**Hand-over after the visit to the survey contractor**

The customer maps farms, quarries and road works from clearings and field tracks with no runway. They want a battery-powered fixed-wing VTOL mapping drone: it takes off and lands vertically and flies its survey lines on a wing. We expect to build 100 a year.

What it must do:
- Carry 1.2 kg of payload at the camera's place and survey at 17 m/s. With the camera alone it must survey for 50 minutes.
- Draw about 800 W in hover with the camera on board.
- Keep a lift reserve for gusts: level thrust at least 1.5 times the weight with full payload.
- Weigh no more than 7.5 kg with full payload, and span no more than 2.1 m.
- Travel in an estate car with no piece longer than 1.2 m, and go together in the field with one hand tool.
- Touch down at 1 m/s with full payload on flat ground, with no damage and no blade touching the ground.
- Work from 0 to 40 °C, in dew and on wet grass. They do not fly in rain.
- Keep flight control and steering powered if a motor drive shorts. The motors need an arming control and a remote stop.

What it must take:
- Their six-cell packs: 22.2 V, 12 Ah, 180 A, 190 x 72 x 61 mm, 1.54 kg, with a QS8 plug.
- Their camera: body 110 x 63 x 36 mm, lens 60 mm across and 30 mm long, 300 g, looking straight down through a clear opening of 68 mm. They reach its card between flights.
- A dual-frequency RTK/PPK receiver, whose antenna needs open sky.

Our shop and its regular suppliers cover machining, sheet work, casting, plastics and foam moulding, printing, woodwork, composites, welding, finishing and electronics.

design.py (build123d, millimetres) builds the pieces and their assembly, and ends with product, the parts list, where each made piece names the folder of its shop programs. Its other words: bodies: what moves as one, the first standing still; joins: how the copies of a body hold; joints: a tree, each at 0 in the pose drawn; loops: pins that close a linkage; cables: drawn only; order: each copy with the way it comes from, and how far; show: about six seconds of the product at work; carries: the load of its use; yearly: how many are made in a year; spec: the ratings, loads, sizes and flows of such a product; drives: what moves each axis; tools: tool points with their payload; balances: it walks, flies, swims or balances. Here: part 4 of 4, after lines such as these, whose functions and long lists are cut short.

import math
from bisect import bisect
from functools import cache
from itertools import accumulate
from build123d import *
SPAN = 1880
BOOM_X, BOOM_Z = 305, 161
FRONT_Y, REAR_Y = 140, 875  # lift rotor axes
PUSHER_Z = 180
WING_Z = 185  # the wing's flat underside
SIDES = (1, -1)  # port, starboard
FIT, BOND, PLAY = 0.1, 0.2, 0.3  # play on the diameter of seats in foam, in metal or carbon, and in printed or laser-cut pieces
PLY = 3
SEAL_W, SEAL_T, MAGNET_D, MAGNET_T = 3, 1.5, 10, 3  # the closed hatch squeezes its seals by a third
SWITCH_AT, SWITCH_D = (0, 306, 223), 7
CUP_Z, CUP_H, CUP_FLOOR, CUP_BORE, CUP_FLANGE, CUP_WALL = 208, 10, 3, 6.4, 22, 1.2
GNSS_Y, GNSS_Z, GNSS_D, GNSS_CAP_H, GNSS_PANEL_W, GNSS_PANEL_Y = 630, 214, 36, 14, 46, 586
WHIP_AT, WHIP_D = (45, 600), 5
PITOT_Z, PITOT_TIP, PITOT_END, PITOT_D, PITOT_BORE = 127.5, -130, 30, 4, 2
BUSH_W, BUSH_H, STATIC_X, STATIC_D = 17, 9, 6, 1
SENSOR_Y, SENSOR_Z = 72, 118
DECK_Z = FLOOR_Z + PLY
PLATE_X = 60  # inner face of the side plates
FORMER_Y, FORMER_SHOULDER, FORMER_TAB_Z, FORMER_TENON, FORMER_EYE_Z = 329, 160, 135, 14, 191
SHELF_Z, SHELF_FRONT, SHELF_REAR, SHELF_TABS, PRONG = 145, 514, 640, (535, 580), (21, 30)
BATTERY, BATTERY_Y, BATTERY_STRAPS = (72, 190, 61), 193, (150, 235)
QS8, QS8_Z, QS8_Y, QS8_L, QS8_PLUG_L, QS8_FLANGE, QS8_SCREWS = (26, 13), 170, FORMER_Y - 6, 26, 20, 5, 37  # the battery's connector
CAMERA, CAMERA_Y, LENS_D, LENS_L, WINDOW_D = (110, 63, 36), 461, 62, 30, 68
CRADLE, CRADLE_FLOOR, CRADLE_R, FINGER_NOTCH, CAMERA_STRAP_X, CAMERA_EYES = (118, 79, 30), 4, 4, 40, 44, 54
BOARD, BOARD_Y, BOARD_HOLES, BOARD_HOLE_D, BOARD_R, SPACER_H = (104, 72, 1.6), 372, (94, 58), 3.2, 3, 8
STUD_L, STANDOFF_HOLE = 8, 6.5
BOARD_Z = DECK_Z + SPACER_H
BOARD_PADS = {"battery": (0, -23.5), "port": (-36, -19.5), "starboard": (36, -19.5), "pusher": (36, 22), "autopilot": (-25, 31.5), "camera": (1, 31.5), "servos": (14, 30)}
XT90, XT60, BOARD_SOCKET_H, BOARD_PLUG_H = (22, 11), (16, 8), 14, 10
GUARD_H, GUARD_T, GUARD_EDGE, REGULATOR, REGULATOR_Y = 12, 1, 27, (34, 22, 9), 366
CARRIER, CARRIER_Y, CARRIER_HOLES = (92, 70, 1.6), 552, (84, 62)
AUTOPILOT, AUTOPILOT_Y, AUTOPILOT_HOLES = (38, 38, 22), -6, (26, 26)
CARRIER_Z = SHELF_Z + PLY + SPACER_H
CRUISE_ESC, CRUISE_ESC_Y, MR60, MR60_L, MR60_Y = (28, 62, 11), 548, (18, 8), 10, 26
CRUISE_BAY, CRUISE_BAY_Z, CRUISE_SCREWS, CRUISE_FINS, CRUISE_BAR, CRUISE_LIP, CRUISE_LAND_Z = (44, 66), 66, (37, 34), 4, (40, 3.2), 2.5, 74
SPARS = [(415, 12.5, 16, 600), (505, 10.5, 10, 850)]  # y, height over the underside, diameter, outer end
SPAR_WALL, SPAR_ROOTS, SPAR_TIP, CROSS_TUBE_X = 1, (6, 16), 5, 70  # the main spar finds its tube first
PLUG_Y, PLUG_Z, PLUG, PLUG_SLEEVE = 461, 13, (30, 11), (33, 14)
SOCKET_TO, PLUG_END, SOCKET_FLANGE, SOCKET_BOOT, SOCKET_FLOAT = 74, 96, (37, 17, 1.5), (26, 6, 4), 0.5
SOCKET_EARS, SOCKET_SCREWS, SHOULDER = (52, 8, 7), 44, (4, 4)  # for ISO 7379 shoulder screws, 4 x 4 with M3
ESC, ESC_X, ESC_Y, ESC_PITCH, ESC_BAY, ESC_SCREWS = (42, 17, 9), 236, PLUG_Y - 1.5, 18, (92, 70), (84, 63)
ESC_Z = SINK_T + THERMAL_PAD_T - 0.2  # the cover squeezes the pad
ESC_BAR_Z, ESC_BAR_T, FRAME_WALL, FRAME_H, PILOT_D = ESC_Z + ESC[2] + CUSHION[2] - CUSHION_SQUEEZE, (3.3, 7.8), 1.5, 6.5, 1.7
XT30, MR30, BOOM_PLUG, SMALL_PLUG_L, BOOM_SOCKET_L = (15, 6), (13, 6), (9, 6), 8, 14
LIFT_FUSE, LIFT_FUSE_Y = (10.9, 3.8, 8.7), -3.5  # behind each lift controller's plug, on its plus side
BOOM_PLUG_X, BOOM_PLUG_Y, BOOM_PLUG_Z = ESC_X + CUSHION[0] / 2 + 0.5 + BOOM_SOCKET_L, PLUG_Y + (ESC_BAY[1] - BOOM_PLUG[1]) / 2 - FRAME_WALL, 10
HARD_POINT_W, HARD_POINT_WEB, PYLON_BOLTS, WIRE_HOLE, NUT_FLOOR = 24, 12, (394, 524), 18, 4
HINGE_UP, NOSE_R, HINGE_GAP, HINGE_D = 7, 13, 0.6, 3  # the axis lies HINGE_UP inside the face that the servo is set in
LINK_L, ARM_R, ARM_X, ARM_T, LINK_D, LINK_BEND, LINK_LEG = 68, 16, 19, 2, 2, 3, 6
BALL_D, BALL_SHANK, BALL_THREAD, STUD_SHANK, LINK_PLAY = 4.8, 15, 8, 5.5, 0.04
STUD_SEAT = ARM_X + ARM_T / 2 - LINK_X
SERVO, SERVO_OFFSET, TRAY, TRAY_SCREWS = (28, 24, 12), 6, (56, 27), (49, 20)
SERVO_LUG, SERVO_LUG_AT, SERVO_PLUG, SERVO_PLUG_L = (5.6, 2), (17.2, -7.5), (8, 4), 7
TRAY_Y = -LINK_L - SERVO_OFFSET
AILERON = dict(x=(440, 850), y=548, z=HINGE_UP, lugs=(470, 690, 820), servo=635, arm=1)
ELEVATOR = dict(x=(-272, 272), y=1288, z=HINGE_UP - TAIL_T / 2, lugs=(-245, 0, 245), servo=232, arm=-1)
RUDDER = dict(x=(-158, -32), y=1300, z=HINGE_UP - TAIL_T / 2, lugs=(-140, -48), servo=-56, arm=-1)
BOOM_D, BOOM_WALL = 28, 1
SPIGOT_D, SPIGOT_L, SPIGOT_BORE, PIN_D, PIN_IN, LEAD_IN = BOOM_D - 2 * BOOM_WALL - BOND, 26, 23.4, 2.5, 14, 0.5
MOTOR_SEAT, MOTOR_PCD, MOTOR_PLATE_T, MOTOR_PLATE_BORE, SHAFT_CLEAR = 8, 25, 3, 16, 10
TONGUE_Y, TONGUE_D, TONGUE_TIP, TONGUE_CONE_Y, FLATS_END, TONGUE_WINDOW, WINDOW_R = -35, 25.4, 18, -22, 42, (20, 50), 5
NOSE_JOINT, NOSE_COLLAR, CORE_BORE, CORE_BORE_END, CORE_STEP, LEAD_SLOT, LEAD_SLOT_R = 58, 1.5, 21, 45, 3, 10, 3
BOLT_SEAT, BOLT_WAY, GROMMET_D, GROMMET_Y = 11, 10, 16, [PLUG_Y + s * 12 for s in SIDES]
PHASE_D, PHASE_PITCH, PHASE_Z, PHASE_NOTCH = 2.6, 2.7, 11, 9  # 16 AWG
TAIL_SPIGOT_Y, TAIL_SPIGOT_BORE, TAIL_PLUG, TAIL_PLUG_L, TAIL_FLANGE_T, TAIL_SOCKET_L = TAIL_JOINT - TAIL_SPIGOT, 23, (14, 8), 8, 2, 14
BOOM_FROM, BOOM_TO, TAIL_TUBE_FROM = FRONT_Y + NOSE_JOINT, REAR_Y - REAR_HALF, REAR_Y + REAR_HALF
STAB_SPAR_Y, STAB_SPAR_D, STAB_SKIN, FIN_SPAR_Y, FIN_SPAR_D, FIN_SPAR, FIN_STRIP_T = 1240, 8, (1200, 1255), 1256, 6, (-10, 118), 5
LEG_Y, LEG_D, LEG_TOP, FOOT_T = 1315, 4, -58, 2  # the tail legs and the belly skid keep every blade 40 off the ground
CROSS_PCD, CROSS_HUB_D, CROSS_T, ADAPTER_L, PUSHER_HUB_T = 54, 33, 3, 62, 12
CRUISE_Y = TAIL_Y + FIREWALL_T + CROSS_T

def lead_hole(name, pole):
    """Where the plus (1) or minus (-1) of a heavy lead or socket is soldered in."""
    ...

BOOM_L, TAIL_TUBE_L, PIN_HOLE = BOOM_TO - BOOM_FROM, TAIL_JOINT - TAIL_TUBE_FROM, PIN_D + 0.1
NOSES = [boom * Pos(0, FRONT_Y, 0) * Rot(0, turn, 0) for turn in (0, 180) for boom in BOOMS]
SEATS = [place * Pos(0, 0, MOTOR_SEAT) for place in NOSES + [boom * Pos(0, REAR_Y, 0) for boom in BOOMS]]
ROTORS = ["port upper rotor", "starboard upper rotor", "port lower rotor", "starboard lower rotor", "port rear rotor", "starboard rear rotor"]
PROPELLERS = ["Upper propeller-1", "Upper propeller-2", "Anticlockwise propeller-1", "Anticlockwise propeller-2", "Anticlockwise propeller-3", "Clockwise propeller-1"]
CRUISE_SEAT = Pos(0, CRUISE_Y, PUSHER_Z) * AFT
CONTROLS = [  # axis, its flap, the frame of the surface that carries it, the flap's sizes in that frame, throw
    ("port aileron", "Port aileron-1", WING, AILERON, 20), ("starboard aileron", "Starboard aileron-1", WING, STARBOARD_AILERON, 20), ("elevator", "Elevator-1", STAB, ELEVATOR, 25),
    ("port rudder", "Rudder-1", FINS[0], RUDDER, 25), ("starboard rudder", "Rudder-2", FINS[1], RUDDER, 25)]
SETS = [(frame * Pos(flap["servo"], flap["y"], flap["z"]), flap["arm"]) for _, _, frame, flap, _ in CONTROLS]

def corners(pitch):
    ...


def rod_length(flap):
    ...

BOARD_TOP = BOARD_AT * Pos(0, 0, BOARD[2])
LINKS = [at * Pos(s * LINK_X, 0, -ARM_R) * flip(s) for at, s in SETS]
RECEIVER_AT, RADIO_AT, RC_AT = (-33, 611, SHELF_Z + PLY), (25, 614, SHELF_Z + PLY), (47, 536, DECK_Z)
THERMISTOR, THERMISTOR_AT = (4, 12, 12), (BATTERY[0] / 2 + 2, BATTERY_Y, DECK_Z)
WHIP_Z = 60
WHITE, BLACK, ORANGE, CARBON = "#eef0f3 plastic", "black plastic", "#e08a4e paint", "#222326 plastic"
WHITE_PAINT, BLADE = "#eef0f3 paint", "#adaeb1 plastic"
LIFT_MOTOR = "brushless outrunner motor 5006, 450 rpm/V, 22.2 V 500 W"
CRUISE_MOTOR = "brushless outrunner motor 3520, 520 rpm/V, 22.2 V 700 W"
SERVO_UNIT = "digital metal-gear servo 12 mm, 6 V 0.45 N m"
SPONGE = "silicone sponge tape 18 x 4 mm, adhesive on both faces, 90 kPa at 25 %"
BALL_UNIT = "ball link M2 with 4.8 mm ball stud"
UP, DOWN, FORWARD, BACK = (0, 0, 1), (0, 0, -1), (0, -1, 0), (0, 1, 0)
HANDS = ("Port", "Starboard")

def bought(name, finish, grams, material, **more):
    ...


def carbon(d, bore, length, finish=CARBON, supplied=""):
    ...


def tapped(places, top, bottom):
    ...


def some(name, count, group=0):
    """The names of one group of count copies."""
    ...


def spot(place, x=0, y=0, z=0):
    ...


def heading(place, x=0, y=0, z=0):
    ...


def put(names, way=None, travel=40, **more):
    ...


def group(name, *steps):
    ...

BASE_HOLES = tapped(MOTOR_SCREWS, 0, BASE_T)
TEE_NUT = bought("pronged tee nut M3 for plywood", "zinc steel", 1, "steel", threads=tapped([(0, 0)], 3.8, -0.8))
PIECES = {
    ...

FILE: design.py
    "Lift shaft": bought(LIFT_MOTOR, "steel", 4, "steel"),
    "Cruise motor base": bought(CRUISE_MOTOR, "#141414 paint", 20, "aluminium", threads=BASE_HOLES),
    "Cruise stator": bought(CRUISE_MOTOR, "copper", 62, "copper"),
    "Cruise bearing": bought(CRUISE_MOTOR, "steel", 2.5, "steel"),
    "Cruise magnet ring": bought(CRUISE_MOTOR, "#141414 paint", 48, "steel"),
    "Cruise bell": bought(CRUISE_MOTOR, "#141414 paint", 16, "aluminium", threads=[{"male": True, "d": 6, "pitch": 1, "from": [0, 0, ADAPTER_L + 8], "to": [0, 0, ADAPTER_L + PUSHER_HUB_T + 11]}]),
    "Cruise shaft": bought(CRUISE_MOTOR, "steel", 7, "steel"),
    "Upper propeller": bought("carbon propeller 16 x 5.4 in, clockwise", BLADE, 22, "carbon fibre"),
    "Clockwise propeller": bought("carbon propeller 14 x 5 in, clockwise", BLADE, 17, "carbon fibre"),
    "Anticlockwise propeller": bought("carbon propeller 14 x 5 in, anticlockwise", BLADE, 17, "carbon fibre"),
    "Pusher propeller": bought("three-blade pusher propeller 11 x 8 in", BLACK, 26, "PA6-GF30"),
    "Servo": bought(SERVO_UNIT, BLACK, 16, "PA6"),
    "Ball link": bought(BALL_UNIT, BLACK, 0.3, "PA6", threads=[{"male": False, "d": 2, "pitch": 0.4, "from": [0, -BALL_SHANK, 0], "to": [0, -BALL_D + 0.8, 0]}]),
    "Ball stud": bought(BALL_UNIT, "brass", 0.6, "brass", threads=[{"male": True, "d": 2, "pitch": 0.4, "from": [STUD_SEAT, 0, 0], "to": [STUD_SEAT - STUD_SHANK, 0, 0]}]),
    "Servo arm": bought(SERVO_UNIT, WHITE, 1, "PA6"),
    "Rod keeper": bought("push-on retaining washer (Starlock clip) for 2 mm shaft", "stainless steel", 0.2, "stainless steel"),
    "Lift controller": bought("brushless speed controller 22.2 V 35 A with current limit and temperature telemetry", BLACK, 14, "FR4"),
    "Thermal pad": bought("thermal gap pad 1 mm, 3 W/m K", "grey rubber", 5, "silicone"),
    "Cruise thermal pad": bought("thermal gap pad 1 mm, 3 W/m K", "grey rubber", 4, "silicone"),
    "Controller cushion": bought(SPONGE, "grey foam", 1.4, "foam"),
    "Cruise cushion": bought(SPONGE, "grey foam", 1.1, "foam"),
    "Servo regulator": bought("switching servo regulator (BEC), 22.2 V in, 6 V 10 A out", BLACK, 15, "FR4"),
    "Cruise controller": bought("brushless speed controller 22.2 V 50 A", BLACK, 38, "FR4"),
    "Battery": bought("lithium polymer flight battery 6S 22.2 V 12000 mAh 15 C with balance lead", "#2a2c30 plastic", 1540, "PVC"),
    "Battery thermistor": bought("NTC thermistor 10 k on a foam pad", "black foam", 1, "foam"),
    "Battery plug": bought("QS8-S anti-spark plug 180 A", BLACK, 15, "PA6"),
    "Battery socket": bought("QS8 panel socket 180 A", BLACK, 17, "PA6",
                             threads=tapped([(s * QS8_SCREWS / 2, 0) for s in SIDES], QS8_Y - FORMER_Y - PLY, QS8_Y - FORMER_Y - PLY - QS8_FLANGE)),
    "Wing feed socket": bought("XT90 board socket 90 A", "yellow plastic", 7, "brass"),
    "Wing feed plug": bought("XT90 plug 90 A", "yellow plastic", 8, "PA6"),
    "Cruise feed socket": bought("XT60 board socket 60 A", "yellow plastic", 3.5, "brass"),
    "Cruise feed plug": bought("XT60 plug 60 A", "yellow plastic", 3.5, "PA6"),
    "Cruise plug": bought("MR60 three-pole plug 60 A", "yellow plastic", 4, "PA6"),
    "Controller plug": bought("XT30 (2+2) plug, 2 x 30 A and 2 signal pins", BLACK, 1.5, "PA6"),
    "Lift fuse": bought("low-profile mini blade fuse 30 A 32 V with two push-on contacts", "green plastic", 1, "PA6"),
    "Motor plug": bought("keyed three-pole plug 30 A with snap-in contacts", "yellow plastic", 1.5, "PA6"),
    "Servo plug": bought("keyed servo plug, 3 pins 3 A", BLACK, 0.3, "PA6"),
    "Boom plug": bought("keyed plug, 6 pins 3 A", BLACK, 0.5, "PA6"),
    "Boom socket": bought("keyed socket, 6 pins 3 A", BLACK, 0.7, "PA6"),
    "Wing plug": bought("hybrid plug, 2 x 75 A and 12 x 3 A", BLACK, 8, "PA6"),
    "Wing socket": bought("right-angle hybrid panel socket with threaded ears, 2 x 75 A and 12 x 3 A", BLACK, 10, "PA6",
                          threads=tapped([(s * SOCKET_SCREWS / 2, 0) for s in SIDES], PLATE_X + PLY - SOCKET_TO, PLATE_X + PLY + SOCKET_EARS[2] - SOCKET_TO)),
    "Tail plug": bought("keyed flange plug, 6 pins 3 A", BLACK, 2, "PA6"),
    "Tail socket": bought("keyed cable socket, 6 pins 3 A", BLACK, 2, "PA6"),
    "Battery strap": bought("hook-and-loop strap 20 mm", "black fabric", 5, "fabric"),
    "Camera strap": bought("hook-and-loop strap 15 mm", "black fabric", 3, "fabric"),
    "Camera": bought("survey camera 24.3 MP with 20 mm lens, 7.4 V 3 W", BLACK, 300, "PC"),
    "Carrier board": bought("autopilot carrier board, 5 V 0.5 W", BLACK, 38, "FR4"),
    "Autopilot": bought("autopilot module with gyros, accelerometers and barometer, 5 V 2 W", "#303236 anodised aluminium", 35, "aluminium",
                        threads=tapped([tuple(at.position)[:2] for at in corners(AUTOPILOT_HOLES)], 0, 6)),
    "Survey receiver": bought("dual-frequency RTK/PPK receiver, 5 V 0.7 W", "#303236 plastic", 22, "ABS"),
    "Telemetry radio": bought("telemetry radio 900 MHz, 5 V 2 W", "#303236 plastic", 15, "ABS"),
    "Control receiver": bought("remote control receiver 2.4 GHz, 5 V 0.3 W", "#303236 plastic", 6, "ABS"),
    "GNSS antenna": bought("dual-band GNSS patch antenna with compass, 5 V 0.2 W", "#cdbf9c plastic", 22, "FR4"),
    "Telemetry antenna": bought("stub antenna 900 MHz", BLACK, 4, "TPE"),
    "Airspeed sensor": bought("differential pressure sensor, 5 V 0.02 W", "green plastic", 4, "FR4"),
    "Arming switch": bought("push button switch 7 mm, 5 V", BLACK, 2, "PA6"),
    "Boom": carbon(BOOM_D, BOOM_D - 2 * BOOM_WALL, BOOM_L, WHITE_PAINT, ", supplied drilled and painted"),
    "Tail tube": carbon(BOOM_D, BOOM_D - 2 * BOOM_WALL, TAIL_TUBE_L, WHITE_PAINT, ", supplied drilled and painted"),
    "Main spar": carbon(SPARS[0][2], SPARS[0][2] - 2 * SPAR_WALL, SPARS[0][3] - SPAR_ROOTS[0]),
    "Rear spar": carbon(SPARS[1][2], SPARS[1][2] - 2 * SPAR_WALL, SPARS[1][3] - SPAR_ROOTS[1]),
    "Main cross tube": carbon(SPARS[0][2] + 2 * SPAR_WALL, SPARS[0][2] + BOND, 2 * CROSS_TUBE_X),
    "Rear cross tube": carbon(SPARS[1][2] + 2 * SPAR_WALL, SPARS[1][2] + BOND, 2 * CROSS_TUBE_X),
    "Stabilizer spar": carbon(STAB_SPAR_D, STAB_SPAR_D - 2, 2 * BOOM_X + 15),
    "Fin spar": carbon(FIN_SPAR_D, FIN_SPAR_D - 2, FIN_SPAR[1] - FIN_SPAR[0]),
    "Tail leg": carbon(LEG_D, 0, BOOM_Z + LEG_TOP - FOOT_T),
    "Aileron rod": carbon(HINGE_D, 0, rod_length(AILERON)),
    "Elevator rod": carbon(HINGE_D, 0, rod_length(ELEVATOR)),
    "Rudder rod": carbon(HINGE_D, 0, rod_length(RUDDER)),
    "Foot": bought("rubber end cap for 4 mm rod", "black rubber", 0.5, "rubber"),
    "Grommet": bought(f"rubber grommet for a {GROMMET_D} mm hole", "black rubber", 0.5, "rubber"),
    "Spacer": bought(f"aluminium hexagon standoff M3 x {SPACER_H}, male and female", "aluminium", 0.6, "aluminium",
                     threads=[{"male": True, "d": 3, "pitch": 0.5, "from": [0, 0, 0], "to": [0, 0, -STUD_L]}, *tapped([(0, 0)], SPACER_H, SPACER_H - STANDOFF_HOLE)]),
    "Saddle nut": TEE_NUT,
    "Cowl nut": TEE_NUT,
    "Shoulder screw": bought("shoulder screw ISO 7379 4x4, thread M3", "stainless steel", 1.5, "stainless steel",
                             threads=[{"male": True, "d": 3, "pitch": 0.5, "from": [0, 0, 0], "to": [0, 0, -SOCKET_EARS[2]]}]),
    "Thumb screw": bought("knurled thumb screw DIN 464 M4x12", "stainless steel", 8, "stainless steel", threads=[{"male": True, "d": 4, "pitch": 0.7, "from": [0, 0, 0], "to": [0, 0, -12]}]),
    "Magnet": {"bought": f"MAGNET {MAGNET_D}x{MAGNET_T}"},
    "Boom pin": {"bought": f"ISO2338 {PIN_D}x{BOOM_D}", "finish": "stainless steel"},
    "Lock insert": {"bought": "INSERT M4x8"},
    "Skid insert": {"bought": "INSERT M4x8"},
    "Tail insert": {"bought": "INSERT M3x5"},
    "Mount insert": {"bought": "INSERT M3x5"},
    "Pylon nut": {"bought": "ISO10511 M4"},
    "Pylon washer": {"bought": "ISO7089 M4"},
    "Socket washer": {"bought": "ISO7089 M4"},
    "Ball nut": {"bought": "ISO10511 M2"},
    "Post insert": {"bought": "INSERT M3x5"},
    "Board nut": {"bought": "ISO10511 M3"},
    "Firewall nut": {"bought": "ISO10511 M3"},
    "Pusher nut": {"bought": "ISO7040 M6"},
    "Pusher washer": {"bought": "ISO7089 M6"},
    "Controller screw": {"bought": "TAPPING 2.2x6.5"},
    "Sink screw": {"bought": "TAPPING 2.2x6.5"},
    "Servo screw": {"bought": "TAPPING 2.2x6.5"},
    "Servo lug screw": {"bought": "TAPPING 2.2x6.5"},
    **{name: {"bought": f"ISO7380 {size}", "finish": "blackened steel"} for name, size in (
        ("Motor screw", "M3x8"), ("Tail screw", "M3x8"), ("Plate screw", "M3x10"), ("Cowl screw", "M3x8"), ("Saddle screw", "M3x8"), ("Mount screw", "M3x8"), ("Socket screw", "M3x8"),
        ("Propeller screw", "M3x12"), ("Firewall screw", "M3x12"), ("Board screw", "M3x6"), ("Autopilot screw", "M3x6"), ("Cover screw", "M3x20"))},
    **{name: {"bought": "ISO10642 M3x8", "finish": "blackened steel"} for name in ("Front motor screw", "Nose screw")},
    "Skid screw": {"bought": "ISO7380 M4x10", "finish": "stainless steel"},
    "Pylon bolt": {"bought": "ISO4762 M4x25", "finish": "stainless steel"},
}

HINGE_RODS = ["Aileron rod-1", "Aileron rod-2", "Elevator rod-1", "Rudder rod-1", "Rudder rod-2"]
CARRIERS = ["Port wing-1", "Starboard wing-1", "Stabilizer-1", "Fin-1", "Fin-2"]
LUGS = [[f"Hinge lug-{last - k}" for k in range(len(c[3]["lugs"]))] for c, last in zip(CONTROLS, accumulate(len(c[3]["lugs"]) for c in CONTROLS))]


def lift_rotor(k):
    return [f"{name}-{k + 1}" for name in ("Lift magnet ring", "Lift bell", "Lift shaft")]


def lift_motor(k):
    return [f"Lift motor base-{k + 1}", f"Lift stator-{k + 1}", *some("Lift bearing", 2, k), *lift_rotor(k)]


CRUISE_ROTOR = ["Cruise magnet ring-1", "Cruise bell-1", "Cruise shaft-1"]
BODIES = {"airframe": ["Belly-1"], "pusher": [*CRUISE_ROTOR, "Pusher propeller-1", "Pusher washer-1", "Pusher nut-1"]}
JOINTS = [{"name": name, "type": "hinge", "on": "airframe", "moves": name, "at": spot(seat, z=14), "axis": UP} for name, seat in zip(ROTORS, SEATS)]
JOINTS.append({"name": "pusher", "type": "hinge", "on": "airframe", "moves": "pusher", "at": spot(CRUISE_SEAT, z=20), "axis": FORWARD})
# The controllers hold each propeller to the motor's peak torque. A rear rotor gives 25 N at its limit, and hovers on 11 N, or 14 N with the payload.
LIFT_RPM = (5500, 5500, 8200, 8200, 8200, 8200)
DRIVES = [{"joint": name, "by": [f"Lift stator-{k + 1}", f"Lift magnet ring-{k + 1}"], "rated": 0.3, "peak": 0.5, "speed": LIFT_RPM[k] * 6} for k, name in enumerate(ROTORS)]
DRIVES.append({"joint": "pusher", "by": ["Cruise stator-1", "Cruise magnet ring-1"], "rated": 0.35, "peak": 0.6, "speed": 9500 * 6})
LOOPS = []
for k, name in enumerate(ROTORS):
    BODIES[name] = [*lift_rotor(k), PROPELLERS[k], f"Hub plate-{k + 1}", *some("Propeller screw", 2, k)]
for k, ((name, flap, _, _, throw), (at, s)) in enumerate(zip(CONTROLS, SETS)):
    axis, servo, link = heading(at, x=1), f"{name} servo", f"{name} pushrod"
    BODIES |= {name: [flap, HINGE_RODS[k], *(f"{piece}-{k + 1}" for piece in ("Horn", "Ball stud", "Ball nut"))], servo: [f"Servo arm-{k + 1}"],
               link: [f"{piece}-{k + 1}" for piece in ("Pushrod", "Ball link", "Rod keeper")]}
    JOINTS += [{"name": name, "type": "hinge", "on": "airframe", "moves": name, "at": spot(at), "axis": axis, "range": [-throw, throw]},
               {"name": servo, "type": "hinge", "on": "airframe", "moves": servo, "at": spot(at, s * ARM_X, -LINK_L), "axis": axis, "range": [-throw, throw]},
               {"name": link, "type": "hinge", "on": name, "moves": link, "at": spot(LINKS[k]), "axis": axis, "range": [-throw, throw]}]
    LOOPS.append({"between": [link, servo], "at": spot(at, s * ARM_X, -LINK_L, -ARM_R), "axis": axis})
    DRIVES.append({"joint": name, "by": [f"Servo-{k + 1}", f"Servo arm-{k + 1}"], "rated": 0.3, "peak": 0.45, "speed": 400})

# One jig sets the pitch of the cross tubes and of the spars while they are bonded in their wider holes, so that every wing fits every pod.
GLUED = {
    "Belly-1": ["Deck-1", "Floor-1", "Nose bush-1", "Airspeed sensor-1", "Telemetry antenna-1", "Firewall-1", "Cruise frame-1"],
    "Cruise cushion-1": ["Cruise frame-1", "Cruise controller-1"],
    "Cruise sink-1": ["Cruise thermal pad-1"],
    "Deck-1": ["Firewall-1", "Bridge plate-1", "Striker-1", "Arming switch-1", *some("Hatch seal", 2), *some("Magnet", 2)],
    "Hatch-1": ["Hatch latch-1", *some("Magnet", 2, 1)],
    "Antenna plate-1": ["Saddle-1", "GNSS antenna-1", "Antenna cap-1"],
    "Saddle-1": some("Screw cup", 2),
    "Pitot sleeve-1": ["Nose bush-1", "Pitot tube-1"],
    "Nose bush-1": ["Pitot tube-1"],
    "Floor-1": [*some("Side plate", 2), "Former-1", "Cradle-1", "Skid mount-1", "Control receiver-1", "Battery thermistor-1"],
    "Former-1": ["Bridge plate-1"],
    "Board cover-1": ["Servo regulator-1"],
    "Shelf-1": ["Firewall-1", "Saddle post-1", "Survey receiver-1", "Telemetry radio-1"],
    "Stabilizer-1": ["Stabilizer spar-1", "Stabilizer skin-1"],
}
JOINS = [["Battery plug-1", "Battery socket-1", "press"], ["Hatch latch-1", "Striker-1", "snap"], ["Saddle nut-1", "Bridge plate-1", "press"], ["Post insert-1", "Saddle post-1", "press"],
         ["Cruise feed socket-1", "Power board-1", "solder"], ["Cruise feed plug-1", "Cruise feed socket-1", "press"], ["Cruise plug-1", "Cruise controller-1", "press"]]
for k, hand in enumerate(HANDS):
    n, spars, strips = k + 1, [f"Main spar-{k + 1}", f"Rear spar-{k + 1}"], [f"Main spar strip-{k + 1}", f"Rear spar strip-{k + 1}"]
    GLUED |= {
        f"Side plate-{n}": ["Former-1", "Shelf-1", "Main cross tube-1", "Rear cross tube-1"],
        **{f"{spar} spar-{n}": [f"{spar} spar tip-{n}", f"{spar} spar strip-{n}"] for spar in ("Main", "Rear")},
        f"{hand} wing-1": [*spars, f"Wing skin-{n}", f"{hand} root rib-1", f"Hard point-{n}", f"Controller frame-{n}", *strips],
        f"{hand} root rib-1": [*spars, f"Wing plug-{n}"],
        f"Hard point-{n}": [*spars, *some("Pylon nut", 2, k)],
        f"Wing skin-{n}": [f"Controller frame-{n}", *strips],
        f"Controller frame-{n}": [f"Controller cushion-{n}", f"Boom socket-{n}"],
        f"Controller cushion-{n}": some("Lift controller", 3, k),
        f"Controller cover-{n}": [f"Thermal pad-{n}"],
        f"Boom-{n}": [f"Pylon-{n}", f"Nose core-{n}", f"Rear mount-{n}", *some("Pylon bush", 2, k)],
        f"Nose core-{n}": [f"Boom pin-{3 * k + 1}"],
        f"Rear mount-{n}": some("Boom pin", 3, k)[1:],
        f"Tail tube-{n}": [f"Rear mount-{n}", f"Tail collar-{n}"],
        f"{hand} tail root-1": ["Stabilizer spar-1", "Stabilizer-1", f"Fin-{n}", f"Fin spar-{n}", f"Tail leg-{n}", f"Tail plug-{n}"],
        f"Fin-{n}": [f"Fin spar-{n}", f"Fin strip-{n}"],
    }
    JOINS += [[f"Lock insert-{n}", f"{hand} root rib-1", "press"], [f"Tail insert-{n}", f"{hand} tail root-1", "press"], [f"Foot-{n}", f"Tail leg-{n}", "press"],
              [f"Wing feed socket-{n}", "Power board-1", "solder"], *([f"{name} plug-{n}", f"{name} socket-{n}", "press"] for name in ("Wing feed", "Boom", "Tail")),
              *([name, "Skid mount-1", "press"] for name in (f"Skid insert-{n}", *some("Mount insert", 2, k))), [f"Cowl nut-{n}", "Firewall-1", "press"], *([name, f"Boom-{n}", "press"] for name in some("Grommet", 2, k)),
              [f"Magnet-{n}", f"Magnet-{n + 2}", "magnet"], [f"Battery strap-{n}", "Battery-1", "tie"], [f"Camera strap-{n}", "Camera-1", "tie"]]
JOINS += [[one, other, "glue"] for one, others in GLUED.items() for other in others]
JOINS += [[f"{name} plug-{n}", f"Lift controller-{n}", "press"] for name in ("Controller", "Motor") for n in range(1, 7)]
JOINS += [[f"Lift fuse-{n}", f"Controller plug-{n}", "glue"] for n in range(1, 7)]  # a dab of silicone, which peels off when a fuse is changed
for k, (_, flap, *_) in enumerate(CONTROLS):
    JOINS += [[CARRIERS[k], name, "glue"] for name in (*LUGS[k], f"Servo tray-{k + 1}")] + [[flap, name, "glue"] for name in (HINGE_RODS[k], f"Horn-{k + 1}")]
    JOINS += [[f"Pushrod-{k + 1}", f"Rod keeper-{k + 1}", "clamp"], [f"Servo plug-{k + 1}", f"Servo-{k + 1}", "press"]]


def flap_steps(k):
    """The lugs are threaded on the rod, which is bonded in the flap; the lugs then go into their slots."""
    (name, flap, _, sizes, _), (at, _) = CONTROLS[k], SETS[k]
    out = heading(at, z=-1)
    lugs = [lug for _, lug in sorted(zip(sizes["lugs"], reversed(LUGS[k])))]
    return [group(name, group(f"{name} hinge", put(HINGE_RODS[k]), *(put(lug, heading(at, x=1), rod_length(sizes)) for lug in lugs)), put(flap), put(f"@{name} hinge", out), put(f"Horn-{k + 1}", out)),
            put(f"@{name}", out)]


def servo_steps(k):
    at, s = SETS[k]
    out, n, link = heading(at, z=-1), k + 1, f"{CONTROLS[k][0]} link"
    return [group(link, put([f"Ball link-{n}", f"Ball stud-{n}"]), put(f"Pushrod-{n}", heading(at, y=-1), 12)),
            put(f"Servo tray-{n}", out), put([f"Servo-{n}", f"Servo arm-{n}"], out), put(some("Servo lug screw", 2, k), out, 20), put(f"Servo plug-{n}", path=[heading(at, x=-s * 4.5), heading(at, z=-20)]),
            put(f"Servo cover-{n}", out), put(some("Servo screw", 4, k), out, 15), put(f"@{link}", heading(at, x=s), 15), put([f"Rod keeper-{n}", f"Ball nut-{n}"], heading(at, x=-s), 8)]


def nose_steps(k):
    """The nose screw is started first, as the motor comes down on the tongue."""
    out, n = heading(NOSES[k], z=1), k + 1
    into = [-v for v in out]
    return [group(ROTORS[k], group(f"{ROTORS[k]} plate", put(f"Motor plate-{n}"), put(f"Nose screw-{n}", out, 20)),
                  put(lift_motor(k)), put(f"Nose fairing-{n}", into, 20), put(f"@{ROTORS[k]} plate", into, 20), put(some("Front motor screw", 4, k), into, 20)),
            put(f"@{ROTORS[k]}", out), put(some("Plate screw", 2, k), out, 45)]


def wing_steps(k):
    """The boom's leads are drawn up into the open controller bay and plugged in there, before its cover goes on."""
    hand, n, s = HANDS[k], k + 1, SIDES[k]
    inboard, outboard = (-s, 0, 0), (s, 0, 0)
    boom = group(f"{hand} boom", put(f"Boom-{n}"), put(f"Pylon-{n}", FORWARD, 420), put(some("Pylon bush", 2, k), DOWN, 50), put(some("Grommet", 2, k), UP, 30), put(f"Nose core-{n}", FORWARD),
                 put(f"Rear mount-{n}", BACK), put(f"Tail tube-{n}", BACK), put(f"Tail collar-{n}", BACK, 60), put(some("Boom pin", 3, k), DOWN), put(lift_motor(k + 4), UP),
                 put(some("Motor screw", 4, k), DOWN), *nose_steps(k), *nose_steps(k + 2))
    return [group(f"{hand} wing",
                  group(f"{hand} spars", put(f"Hard point-{n}"), put(some("Pylon washer", 2, k), outboard, 20), put(some("Pylon nut", 2, k), UP), put([f"Main spar-{n}", f"Rear spar-{n}"], inboard, 600),
                        put([f"Main spar tip-{n}", f"Rear spar tip-{n}"], inboard, 15)),
                  group(f"{hand} root", put(f"{hand} root rib-1"), put([f"Lock insert-{n}", f"Wing plug-{n}"], inboard)),
                  group(f"{hand} heat sink", put(f"Controller cover-{n}"), put(f"Thermal pad-{n}", UP)), boom,
                  put(f"{hand} wing-1"), put(f"@{hand} spars", DOWN), put(f"@{hand} root", inboard, 110), put([f"Controller frame-{n}", f"Main spar strip-{n}", f"Rear spar strip-{n}"], DOWN),
                  *flap_steps(k), put(f"Wing skin-{n}", DOWN), *servo_steps(k), put(f"Controller cushion-{n}", DOWN), put([*some("Lift controller", 3, k), f"Boom socket-{n}"], DOWN),
                  put(some("Controller plug", 3, k), path=[[-s * 6, 0, 0], [0, 0, -30]]), put(some("Lift fuse", 3, k), DOWN, 30), put(f"@{hand} boom", DOWN, 80), put(some("Pylon bolt", 2, k), DOWN, 60),
                  put([*some("Motor plug", 3, k), f"Boom plug-{n}"], path=[[s * 6, 0, 0], [0, 0, -30]]), put(f"@{hand} heat sink", DOWN), put(some("Controller screw", 6, k), DOWN, 25)),
            put(f"@{hand} wing", outboard, 110), put(f"Thumb screw-{n}", path=[[-s * 20, 0, 0], [0, 0, 50]])]


def tail_side_steps(k):
    hand, n = HANDS[k], k + 1
    return [group(f"{hand} tail side", group(f"{hand} fin", put(f"Fin-{n}"), put(f"Fin spar-{n}", (-1, 0, 0)), put(f"Fin strip-{n}", (-1, 0, 0)), *flap_steps(k + 3), *servo_steps(k + 3)),
                  put(f"{hand} tail root-1"), put(f"Tail plug-{n}", FORWARD), put([f"Tail insert-{n}", f"Tail leg-{n}"], DOWN), put(f"Foot-{n}", DOWN), put(f"@{hand} fin", UP)), put(f"@{hand} tail side", (SIDES[k], 0, 0), 50)]


def socket_steps(k):
    inboard = (-SIDES[k], 0, 0)
    return [put(f"Wing socket-{k + 1}", (SIDES[k], 0, 0)), put(some("Socket washer", 2, k), inboard, 15), put(some("Shoulder screw", 2, k), inboard, 20)]


def standoff_steps(k):
    return [put(some("Spacer", 4, k), UP), put(some("Board nut", 4, k), DOWN, 15)]


ORDER = [
    group("frame",
          group("centre box", group("avionics", put("Shelf-1"), *standoff_steps(1), put("Saddle post-1", UP), put("Post insert-1", UP, 15)),
                group("bulkhead", put("Bridge plate-1"), put("Saddle nut-1", DOWN, 15), put("Former-1", DOWN)),
                put("Side plate-1"), put("@avionics", (-1, 0, 0)), put("@bulkhead", (-1, 0, 0)), put("Side plate-2", (-1, 0, 0)),
                put(["Main cross tube-1", "Rear cross tube-1"], (1, 0, 0), 150), *socket_steps(0), *socket_steps(1)),
          group("skid mount", put("Skid mount-1"), put(some("Skid insert", 2), DOWN, 15), put(some("Mount insert", 4), UP, 15)),
          put("Floor-1"), *standoff_steps(0), put("@skid mount", DOWN), put([*some("Mount screw", 4), "Cradle-1", "Control receiver-1", "Battery thermistor-1"], UP), put("@centre box", UP, 60)),
    group("pitot", put("Nose bush-1"), put("Pitot sleeve-1", FORWARD), put("Pitot tube-1", FORWARD, 110)),
    group("deck", put("Deck-1"), put("Striker-1", DOWN), put(["Arming switch-1", *some("Hatch seal", 2), *some("Magnet", 2)], UP)),
    group("cruise motor", put("Cross mount-1"), put(["Cruise motor base-1", "Cruise stator-1", *some("Cruise bearing", 2), *CRUISE_ROTOR], BACK), put(some("Motor screw", 4, 2), FORWARD, 15),
          put("Firewall-1", FORWARD), put(some("Firewall screw", 4), BACK, 70), put([*some("Firewall nut", 4), *some("Cowl nut", 2)], FORWARD, 15)),
    group("power board", put("Power board-1"), put([*some("Wing feed socket", 2), "Cruise feed socket-1"], UP, 20), put("Board cover-1", UP, 20), put("Servo regulator-1", UP, 20)),
    group("autopilot", put("Carrier board-1"), put("Autopilot-1", UP), put(some("Autopilot screw", 4), DOWN, 15)),
    group("saddle", *(group(f"cup {n}", put(f"Screw cup-{n}"), put(f"Saddle screw-{n}", UP, 20)) for n in (1, 2)),
          put("Saddle-1"), put("@cup 1", DOWN), put("@cup 2", DOWN), put("Antenna plate-1", UP), put("GNSS antenna-1", UP), put("Antenna cap-1", UP)),
    group("hatch", put("Hatch-1"), put(["Hatch latch-1", *some("Magnet", 2, 1)], DOWN)),
    group("cruise sink", put("Cruise sink-1"), put("Cruise thermal pad-1", UP)),
    put("Belly-1"), put("Cruise frame-1", UP, 80), put("@frame", UP, 80), put(["Skid-1", "Telemetry antenna-1"], DOWN, 50), put(some("Skid screw", 2), DOWN, 20),
    put("Cruise cushion-1", DOWN, 30), put("Cruise controller-1", DOWN, 30), put("@cruise sink", DOWN, 20), put(some("Sink screw", 4), DOWN, 20), put("@pitot", FORWARD), put("Airspeed sensor-1", UP), put("@deck", UP, 120),
    put("@cruise motor", BACK), put("Cowl-1", BACK, 100), put(some("Cowl screw", 2), BACK, 70),
    put("Cruise plug-1", path=[[0, 0, 25], [0, -MR60_Y, 0], [0, 0, 150]]),
    # The battery's socket is soldered to the board on the bench, and goes in with it on its two leads; every other lead has a plug.
    put("@power board", path=[[0, 0, 35], [0, CAMERA_Y - BOARD_Y, 0], [0, 0, 100]]), put("Battery socket-1", path=[[0, 45, 0], [0, 0, 70]]), put(some("Socket screw", 2), FORWARD, 15),
    put([*some("Cover screw", 4), *some("Wing feed plug", 2), "Cruise feed plug-1"], UP, 130), put("@autopilot", UP, 80), put([*some("Board screw", 4), "Survey receiver-1", "Telemetry radio-1"], UP, 130),

    *wing_steps(0), *wing_steps(1), put("Camera-1", UP, 160), put(some("Camera strap", 2), in_place="tied"), put("@saddle", UP, 80),
    group("tail", put("Stabilizer-1"), put("Stabilizer spar-1", DOWN), *flap_steps(2), put("Stabilizer skin-1", DOWN), *servo_steps(2), *tail_side_steps(0), *tail_side_steps(1),
          put(some("Tail socket", 2), FORWARD, 20)),  # each socket is drawn out of its boom on a coiled lead, and plugged on by hand
    put("@tail", BACK, 60), put(some("Tail screw", 2), DOWN, 20),
    put("Battery-1", UP, 140), put(some("Battery strap", 2), in_place="tied"),
    put("Pusher propeller-1", BACK), put("Pusher washer-1", BACK, 20), put("Pusher nut-1", BACK, 20),
    *(step for k, seat in enumerate(SEATS) for step in (put(PROPELLERS[k], heading(seat, z=1), 20), put(f"Hub plate-{k + 1}", heading(seat, z=1), 20), put(some("Propeller screw", 2, k), heading(seat, z=1), 20))),
    put("Battery plug-1", path=[[0, -60, 0], [0, 0, 70]]), put("@hatch", UP, 60),  # plugged in last, so that no motor can start while its propeller is fitted
]


def lead(d, colour, *turns):
    """A cable along straight runs between the turns, bent round each at three diameters."""
    points = [Vector(p) for p in turns]
    ways = [(b - a).normalized() for a, b in zip(points, points[1:])]
    through = [(points[0], ways[0])]
    for point, before, after in zip(points[1:], ways, ways[1:]):
        cut = max(3.1 * d * math.tan(math.radians(before.get_angle(after)) / 2), 1.2)
        through += [(point - before * cut, before), (point + after * cut, after)]
    through.append((points[-1], ways[-1]))
    return {"d": d, "finish": f"{colour} rubber", "through": [["airframe", [round(v, 1) for v in p], [round(v, 3) for v in way]] for p, way in through]}


def pad(name, rise, pole=0):
    """A point over a plug or solder hole of the power board."""
    return spot(BOARD_TOP, *(lead_hole(name, pole) if pole else BOARD_PADS[name]), rise)


def into_carrier(x, dy, z):
    """The last two turns of a lead that drops into a socket of the carrier board."""
    return (x, CARRIER_Y + dy, z), (x, CARRIER_Y + dy, CARRIER_Z + CARRIER[2] + 5)


def lane(s, y, z):
    """The turns of a thin lead that passes the camera outside a side plate, from y on at height z, and comes in again by the last window."""
    return (s * THIN_LANE, y, z), (s * THIN_LANE, 515, z), (s * 48, 533, z)


def phases(s, row, side, grommet, t):
    """The three 16 AWG leads from the controller in a row, down one side of a grommet, past bush and pin, to an upper (t = 1) or lower motor."""
    x, z, aft, start = s * BOOM_X, WING_Z + ESC_Z + ESC[2] / 2, 1 if grommet > PLUG_Y else -1, ESC_X + ESC[0] / 2 + SMALL_PLUG_L
    rotor, pin, bolt = (REAR_Y, BOOM_TO - PIN_IN, PYLON_BOLTS[1]) if aft > 0 else (FRONT_Y, BOOM_FROM + PIN_IN, PYLON_BOLTS[0])
    rise = [(38, 9.7), (MOTOR_PCD / 2 + 3, 9.7)] if aft > 0 else [(NOSE_JOINT - 2, 8.5), (FLATS_END + 4, PHASE_Z), (MOTOR_PCD / 2 + 3, PHASE_Z)]
    out, over = [], z + 5.3 * (side > 0)
    for j in (-1, 0, 1):
        y0, y1, down, high, m = ESC_Y + row * ESC_PITCH + j * PHASE_PITCH, grommet + j * PHASE_PITCH, x + s * side * 3.2, aft * j * PHASE_PITCH, -aft * j * t
        out.append(lead(PHASE_D, "black", (s * start, y0, z), (s * (start + 4), y0, z), (s * (start + 23), y1, over), (down, y1, over), (down, y1, BOOM_Z + high), (down, grommet + aft * 16, BOOM_Z + high),
                        *((x + s * side * 7.5, bolt + aft * dy, BOOM_Z + 1.4 * high) for dy in (-12, 12)),
                        *((x + s * side * (m + (m >= 0)) * PHASE_PITCH, pin + aft * dy, BOOM_Z + t * 7) for dy in (-8, 3)),
                        *((x + s * side * m * PHASE_PITCH, rotor - aft * dy, BOOM_Z + t * dz) for dy, dz in rise)))
    return out


def wing_cables(s):
    x, plug_z, esc_z, near = s * BOOM_X, WING_Z + PLUG_Z, WING_Z + ESC_Z + ESC[2] / 2, s * (ESC_X - ESC[0] / 2 - SMALL_PLUG_L)
    boot_z, riser = plug_z - PLUG[1] / 2 - SOCKET_BOOT[2], s * HEAVY_LANE
    out = []
    for t, colour in POLES:  # 12 AWG from the power board to the wing's socket
        start, y, z = pad(HANDS[s < 0].lower(), FEED_TOP, t), PLUG_Y - 6.5 - 3.5 * t, 149 + 2.5 * t
        out.append(lead(4.4, colour, start, (*start[:2], z), (riser, 412.5 - 3.5 * t, z), (riser, y, z), (riser, y, boot_z)))
    out.append(lead(3.5, "grey", (riser, PLUG_Y + 8, boot_z), (riser, PLUG_Y + 8, 176), (riser, 491, 176), (s * 35, SHELF_FRONT, 176), *into_carrier(s * 35, -19.5, 176)))
    for k in (-1, 0, 1):  # 16 AWG and a signal lead to each controller
        for d, colour, dy, dz in ((PHASE_D, "red", -3, 0), (PHASE_D, "black", 3, 0), (1.4, "white", 0, 1.5)):
            y = ESC_Y + k * ESC_PITCH + dy
            out.append(lead(d, colour, (s * PLUG_END, PLUG_Y + 9 * k + dy, plug_z - 2 + dz), (s * 112, PLUG_Y + 9 * k + dy, plug_z - 2 + dz), (s * 170, y, esc_z + dz), (near - s * LIFT_FUSE[0] * (colour == "red"), y, esc_z + dz)))
    out += [*phases(s, -1, -1, GROMMET_Y[1], 1), *phases(s, 0, 1, GROMMET_Y[1], -1), *phases(s, 1, -1, GROMMET_Y[0], 1)]
    servo_y, servo_end = AILERON["y"] + TRAY_Y, SERVO[0] / 2 + SERVO_PLUG_L
    over = [(s * (ESC_X + t * 14), PLUG_Y - 26, WING_Z + ESC_BAR_Z + ESC_BAR_T[1] - 0.5) for t in (-1, 1)]  # the aileron's lead passes over the low end of the controllers' bar
    out.append(lead(2, "orange", (s * PLUG_END, PLUG_Y + 3, plug_z + 3), (s * 112, PLUG_Y + 3, plug_z + 3), (s * 195, PLUG_Y - 20, plug_z + 3), *over, (s * 290, PLUG_Y + 3, plug_z + 2.6), (s * 315, PLUG_Y + 3, plug_z + 2.3),
                    (s * 360, servo_y, WING_Z + HINGE_UP), (s * (AILERON["servo"] - servo_end), servo_y, WING_Z + HINGE_UP)))
    # the tail's servo lead parts at the boom's plug, runs inside the boom, and ends in a coil that lets its socket be drawn out
    y, z, down, ring, end = BOOM_PLUG_Y, WING_Z + BOOM_PLUG_Z, x + s * 3.2, 9.2, TAIL_SPIGOT_Y - TAIL_SOCKET_L
    out.append(lead(2.8, "orange", (s * PLUG_END, PLUG_Y + 12, plug_z + 3), (s * 112, PLUG_Y + 12, plug_z + 3), (s * 170, y - 5, z), (s * 199, y - 5, z), (s * 212, y, z), (s * (BOOM_PLUG_X - BOOM_SOCKET_L), y, z)))
    coil = [(x + s * a * ring, end - 82 + 5 * k, BOOM_Z + b * ring) for k, (a, b) in enumerate([(1, 1), (-1, 1), (-1, -1), (1, -1)] * 3)][:-1]
    out.append(lead(2.8, "orange", (s * (BOOM_PLUG_X + SMALL_PLUG_L), y, z), (s * 274, y, z), (s * 292, GROMMET_Y[0] + 2, esc_z + 6.5), (down, GROMMET_Y[0] + 2, esc_z + 6.5),
                    (down, GROMMET_Y[0] + 2, BOOM_Z - 2), (x + s * 7.5, PYLON_BOLTS[1] - 12, BOOM_Z - 3), (x + s * 6, REAR_Y, BOOM_Z - 3), (x + s * ring, end - 90, BOOM_Z - 3), *coil,
                    (x + s * 3, end - 24, BOOM_Z - ring), (x, end - 6, BOOM_Z), (x, end, BOOM_Z)))
    fin_y, stab_y, off = RUDDER["y"] + TRAY_Y, ELEVATOR["y"] + TRAY_Y, ELEVATOR["z"]
    ends = [[(x + off, fin_y, BOOM_Z + 2), (x + off, fin_y, BOOM_Z - RUDDER["servo"] - servo_end)], [(x - 5, stab_y, BOOM_Z + off), (ELEVATOR["servo"] + servo_end, stab_y, BOOM_Z + off)]]
    return out + [lead(2, "orange", (end[0][0], TAIL_SPIGOT_Y + TAIL_PLUG_L, end[0][2]), *end) for end in ends[:1 + (s > 0)]]


POLES = ((1, "red"), (-1, "black"))
BATTERY_TOP, CAMERA_TOP, REGULATOR_Z = DECK_Z + BATTERY[2], DECK_Z + CRADLE_FLOOR + CAMERA[2], BOARD_Z + BOARD[2] + GUARD_H + GUARD_T
GAP_Y, SHELF_TOP, FEED_TOP = SHELF_FRONT - 6, SHELF_Z + PLY, BOARD_SOCKET_H + BOARD_PLUG_H
CRUISE_ESC_TOP, CRUISE_FEED_Y = CRUISE_BAY_Z + ESC_Z + CRUISE_ESC[2], CRUISE_ESC_Y - MR60_Y
HEAVY_LANE, THIN_LANE = PLATE_X + 8, PLATE_X + 12.8  # the harness is tied outside the side plates, so that the camera lifts out
# Supply rails, all from the 22.2 V 12 Ah battery (180 A) through the QS8-S plug (180 A) and 8 AWG to the power board; pulling that plug is the hard stop.
#   22.2 V, 36 A in hover, 167 A for seconds with all seven motors at their peak, through a bank of shunts and no common fuse:
#     to each wing 68 A: an 80 A fuse, XT90, 12 AWG and the wing plug; then 23 A on 16 AWG, a 30 A fuse and XT30 to each 35 A lift controller, and three 16 AWG phases to its motor;
#     to the pusher 32 A: a 40 A fuse, XT60 and 14 AWG to the 50 A cruise controller, and three 14 AWG phases.
#   Each of the three low rails has a fuse of its own ahead of the motors' fuses, so that a shorted controller leaves autopilot and control surfaces alive:
#   5.2 V 3 A, the board's first converter: autopilot, and through its carrier the survey receiver, radios, compass and airspeed sensor.
#   7.4 V 1 A, the second: camera.
#   6 V 10 A, the servo regulator: the carrier's servo rail, and through the wing plugs the five servos, which take 7.5 A if all stall.
# The pack has no cut-off of its own, which would stop the rotors in the air: the autopilot watches its voltage, current and temperature, and lands in time.
# It is unplugged after landing, and charged outside on a balancing charger.
# Each motor hangs on its controller by three phases; the controller senses its back voltage and brakes it, so there is no encoder or brake. It reports its temperature on its signal lead.
# The contacts of a lift motor's plug unclip from their housing, so that its leads can be drawn through the boom.
# A servo's, sensor's or low rail's lead holds its plus, return and signal cores in one sleeve.
# Each controller and servo takes its signal from the carrier board. Its safety processor, which works without the autopilot, shuts all seven throttle lines on the arming switch or the remote stop.
CABLES = [
    *(lead(6.5, colour, (t * 6.5, 122, BATTERY_TOP), (t * 6.5, 122, BATTERY_TOP + 22), (t * 6.5, FORMER_Y - 50, QS8_Z), (t * 6.5, QS8_Y - QS8_PLUG_L, QS8_Z)) for t, colour in POLES),
    *(lead(6.5, colour, (t * 6.5, QS8_Y + QS8_L, QS8_Z), (t * 3.5, (at := pad("battery", 0, t))[1], QS8_Z), (*at[:2], 132), at) for t, colour in POLES),
    *(lead(3.4, colour, at := pad("pusher", FEED_TOP, t), (*at[:2], z := 146 + 2.5 * t), (-THIN_LANE, at[1] + 18, z), (-THIN_LANE, 395, z - 7.5), (-THIN_LANE, 490, z - 7.5),
           (-THIN_LANE, y := 536 + 4 * t, z - 22), (-40, y, z - 24), (x := 3 + 4 * t, CRUISE_FEED_Y, z - 28), (x, CRUISE_FEED_Y, CRUISE_ESC_TOP)) for t, colour in POLES),
    *(lead(3.4, "black", (x, CRUISE_ESC_Y + MR60_Y, CRUISE_ESC_TOP + MR60_L), (x, CRUISE_ESC_Y + MR60_Y, 106), (x, 668, 106), (x, 684, 141), (x, CRUISE_Y + 4.4, 141), (x, CRUISE_Y + 4.4, PUSHER_Z - MOTOR_PCD / 2 - 3)) for x in (-4, 0, 4)),
    lead(1.6, "white", (-9, CRUISE_FEED_Y, CRUISE_ESC_TOP), (-9, CRUISE_FEED_Y, 100), (-26, GAP_Y, 115), (-26, GAP_Y, 169), (-26, 538, 169), *into_carrier(-35, -6.5, 169)),
    lead(1.6, "white", (RC_AT[0], RC_AT[1] - 14, DECK_Z + 3), (RC_AT[0], GAP_Y, DECK_Z + 3), (29, GAP_Y, 135), (29, GAP_Y, 169), (29, 551, 169), *into_carrier(35, 6.5, 169)),
    lead(3, "red", at := pad("autopilot", 6), (*at[:2], 173.3), *lane(1, 375, 173.3), *into_carrier(35, -6.5, 173.3)),
    lead(3, "red", at := pad("servos", 11), (*at[:2], 142), (-8, REGULATOR_Y - 4, 142), (-8, REGULATOR_Y - 4, REGULATOR_Z + REGULATOR[2])),
    lead(3.6, "red", (-REGULATOR[0] / 2, REGULATOR_Y + 4, z := REGULATOR_Z + REGULATOR[2] / 2), (-29, REGULATOR_Y + 4, z), (-29, REGULATOR_Y + 4, 174), *lane(-1, 400, 174), *into_carrier(-35, 6.5, 174)),
    lead(1.8, "white", (*SWITCH_AT[:2], CUP_Z), (*SWITCH_AT[:2], FORMER_EYE_Z), (0, FORMER_Y + 9, FORMER_EYE_Z), (-45, 381, 177.6), *lane(-1, 400, 177.6), *into_carrier(-35, 19.5, 177.6)),
    lead(2.4, "red", at := pad("camera", 6), (*at[:2], 148), (23, CAMERA_Y - 18, 148), (23, CAMERA_Y - 18, CAMERA_TOP)),
    lead(2, "white", (23, CAMERA_Y + 18, CAMERA_TOP), (23, CAMERA_Y + 18, 167), *into_carrier(24, 27, 170)),
    lead(2, "black", *((0, CAMERA_Y + t * CAMERA_EYES / 2, CAMERA_TOP + z) for t, z in ((-1, 3), (-1, 42), (1, 42), (1, 3)))),  # the camera's lanyard
    lead(2.2, "grey", (7.5, SENSOR_Y, PITOT_Z), (43, SENSOR_Y, PITOT_Z), (HEAVY_LANE, 200, PITOT_Z), (THIN_LANE, 300, 140), *lane(1, 350, 169.5), *into_carrier(35, 19.5, 169.5)),
    lead(1.6, "white", (*THERMISTOR_AT[:2], DECK_Z + THERMISTOR[2]), (*THERMISTOR_AT[:2], 121), (58, 265, 148), (THIN_LANE, 315, 170), *lane(1, 345, 177), (48, CARRIER_Y + 27, 177), *into_carrier(0, 27, 177)),
    # the antenna's two leads have a loop, so that the saddle can be lifted and unplugged
    lead(2.2, "grey", (1.5, GNSS_Y - 1.5, GNSS_Z + PLY), (1.5, GNSS_Y - 1.5, 200), (12, GNSS_Y + 40, 198), (12, GNSS_Y + 40, 180), (-13, GNSS_Y - 25, 180), *into_carrier(-13, 27, 180)),
    lead(1.8, "brown", (-1.5, GNSS_Y + 1.5, GNSS_Z + PLY), (-1.5, GNSS_Y + 1.5, 202), (-20, GNSS_Y + 40, 196), (-20, GNSS_Y + 40, 172), (RECEIVER_AT[0], 626, 172), (RECEIVER_AT[0], 626, SHELF_TOP + 10)),
    lead(2, "grey", (-26, 602, SHELF_TOP + 10), (-26, 602, 171), *into_carrier(-26, 27, 171)),
    lead(2, "grey", (16, 602, SHELF_TOP + 9), (16, 602, 171), *into_carrier(13, 27, 171)),
    lead(1.8, "brown", (28, SHELF_REAR - 14, SHELF_TOP + 9), (28, SHELF_REAR - 14, 166), (45, SHELF_REAR - 14, 166), (45, SHELF_REAR - 14, 115), (*WHIP_AT, 115), (*WHIP_AT, WHIP_Z + 40)),
    *(lead(5, "clear", (x, y, PITOT_Z), (x, SENSOR_Y - 12, PITOT_Z)) for x, y in ((0, PITOT_END), (STATIC_X, PITOT_END - 4))),  # silicone hoses: total and static pressure
    *wing_cables(1), *wing_cables(-1),
]


def lift_turns(turns):
    return {name: hand * 360 * turns for name, hand in zip(ROTORS, (-1, -1, 1, 1, 1, -1))}


def stick(roll, pitch, yaw):
    return {"port aileron": roll, "starboard aileron": -roll, "elevator": pitch, "port rudder": yaw, "starboard rudder": yaw}


product = {
    "name": "Fixed-wing VTOL mapping drone",
    "yearly": 100,
    "pieces": PIECES,
    "bodies": BODIES,
    "joins": JOINS,
    "joints": JOINTS,
    "loops": LOOPS,
    "drives": DRIVES,
    "tools": [{"on": "Floor-1", "at": [0, CAMERA_Y, DECK_Z + 20], "payload_kg": 1.2}],
    "balances": True,
    "cables": CABLES,
    "order": ORDER,
    "carries": [{"on": ["Cradle-1"], "newtons": 12}],
    "show": [
        {"move": lift_turns(3), "seconds": 1.5, "steady": True},
        {"move": {**lift_turns(5), "pusher": 720, **stick(0, -20, 0)}, "seconds": 1.2, "steady": True},
        {"move": {"pusher": 1440, **stick(20, 25, 25)}, "seconds": 1, "steady": True},
        {"move": {"pusher": 2160, **stick(-20, -25, -25)}, "seconds": 1, "steady": True},
        {"move": {**lift_turns(8), "pusher": 2520, **stick(0, 0, 0)}, "seconds": 1.5, "steady": True},
    ],
    "spec": {"size": [SPAN, None, None], "grams": 5500, "volts": 22.2, "watts": 800},
}
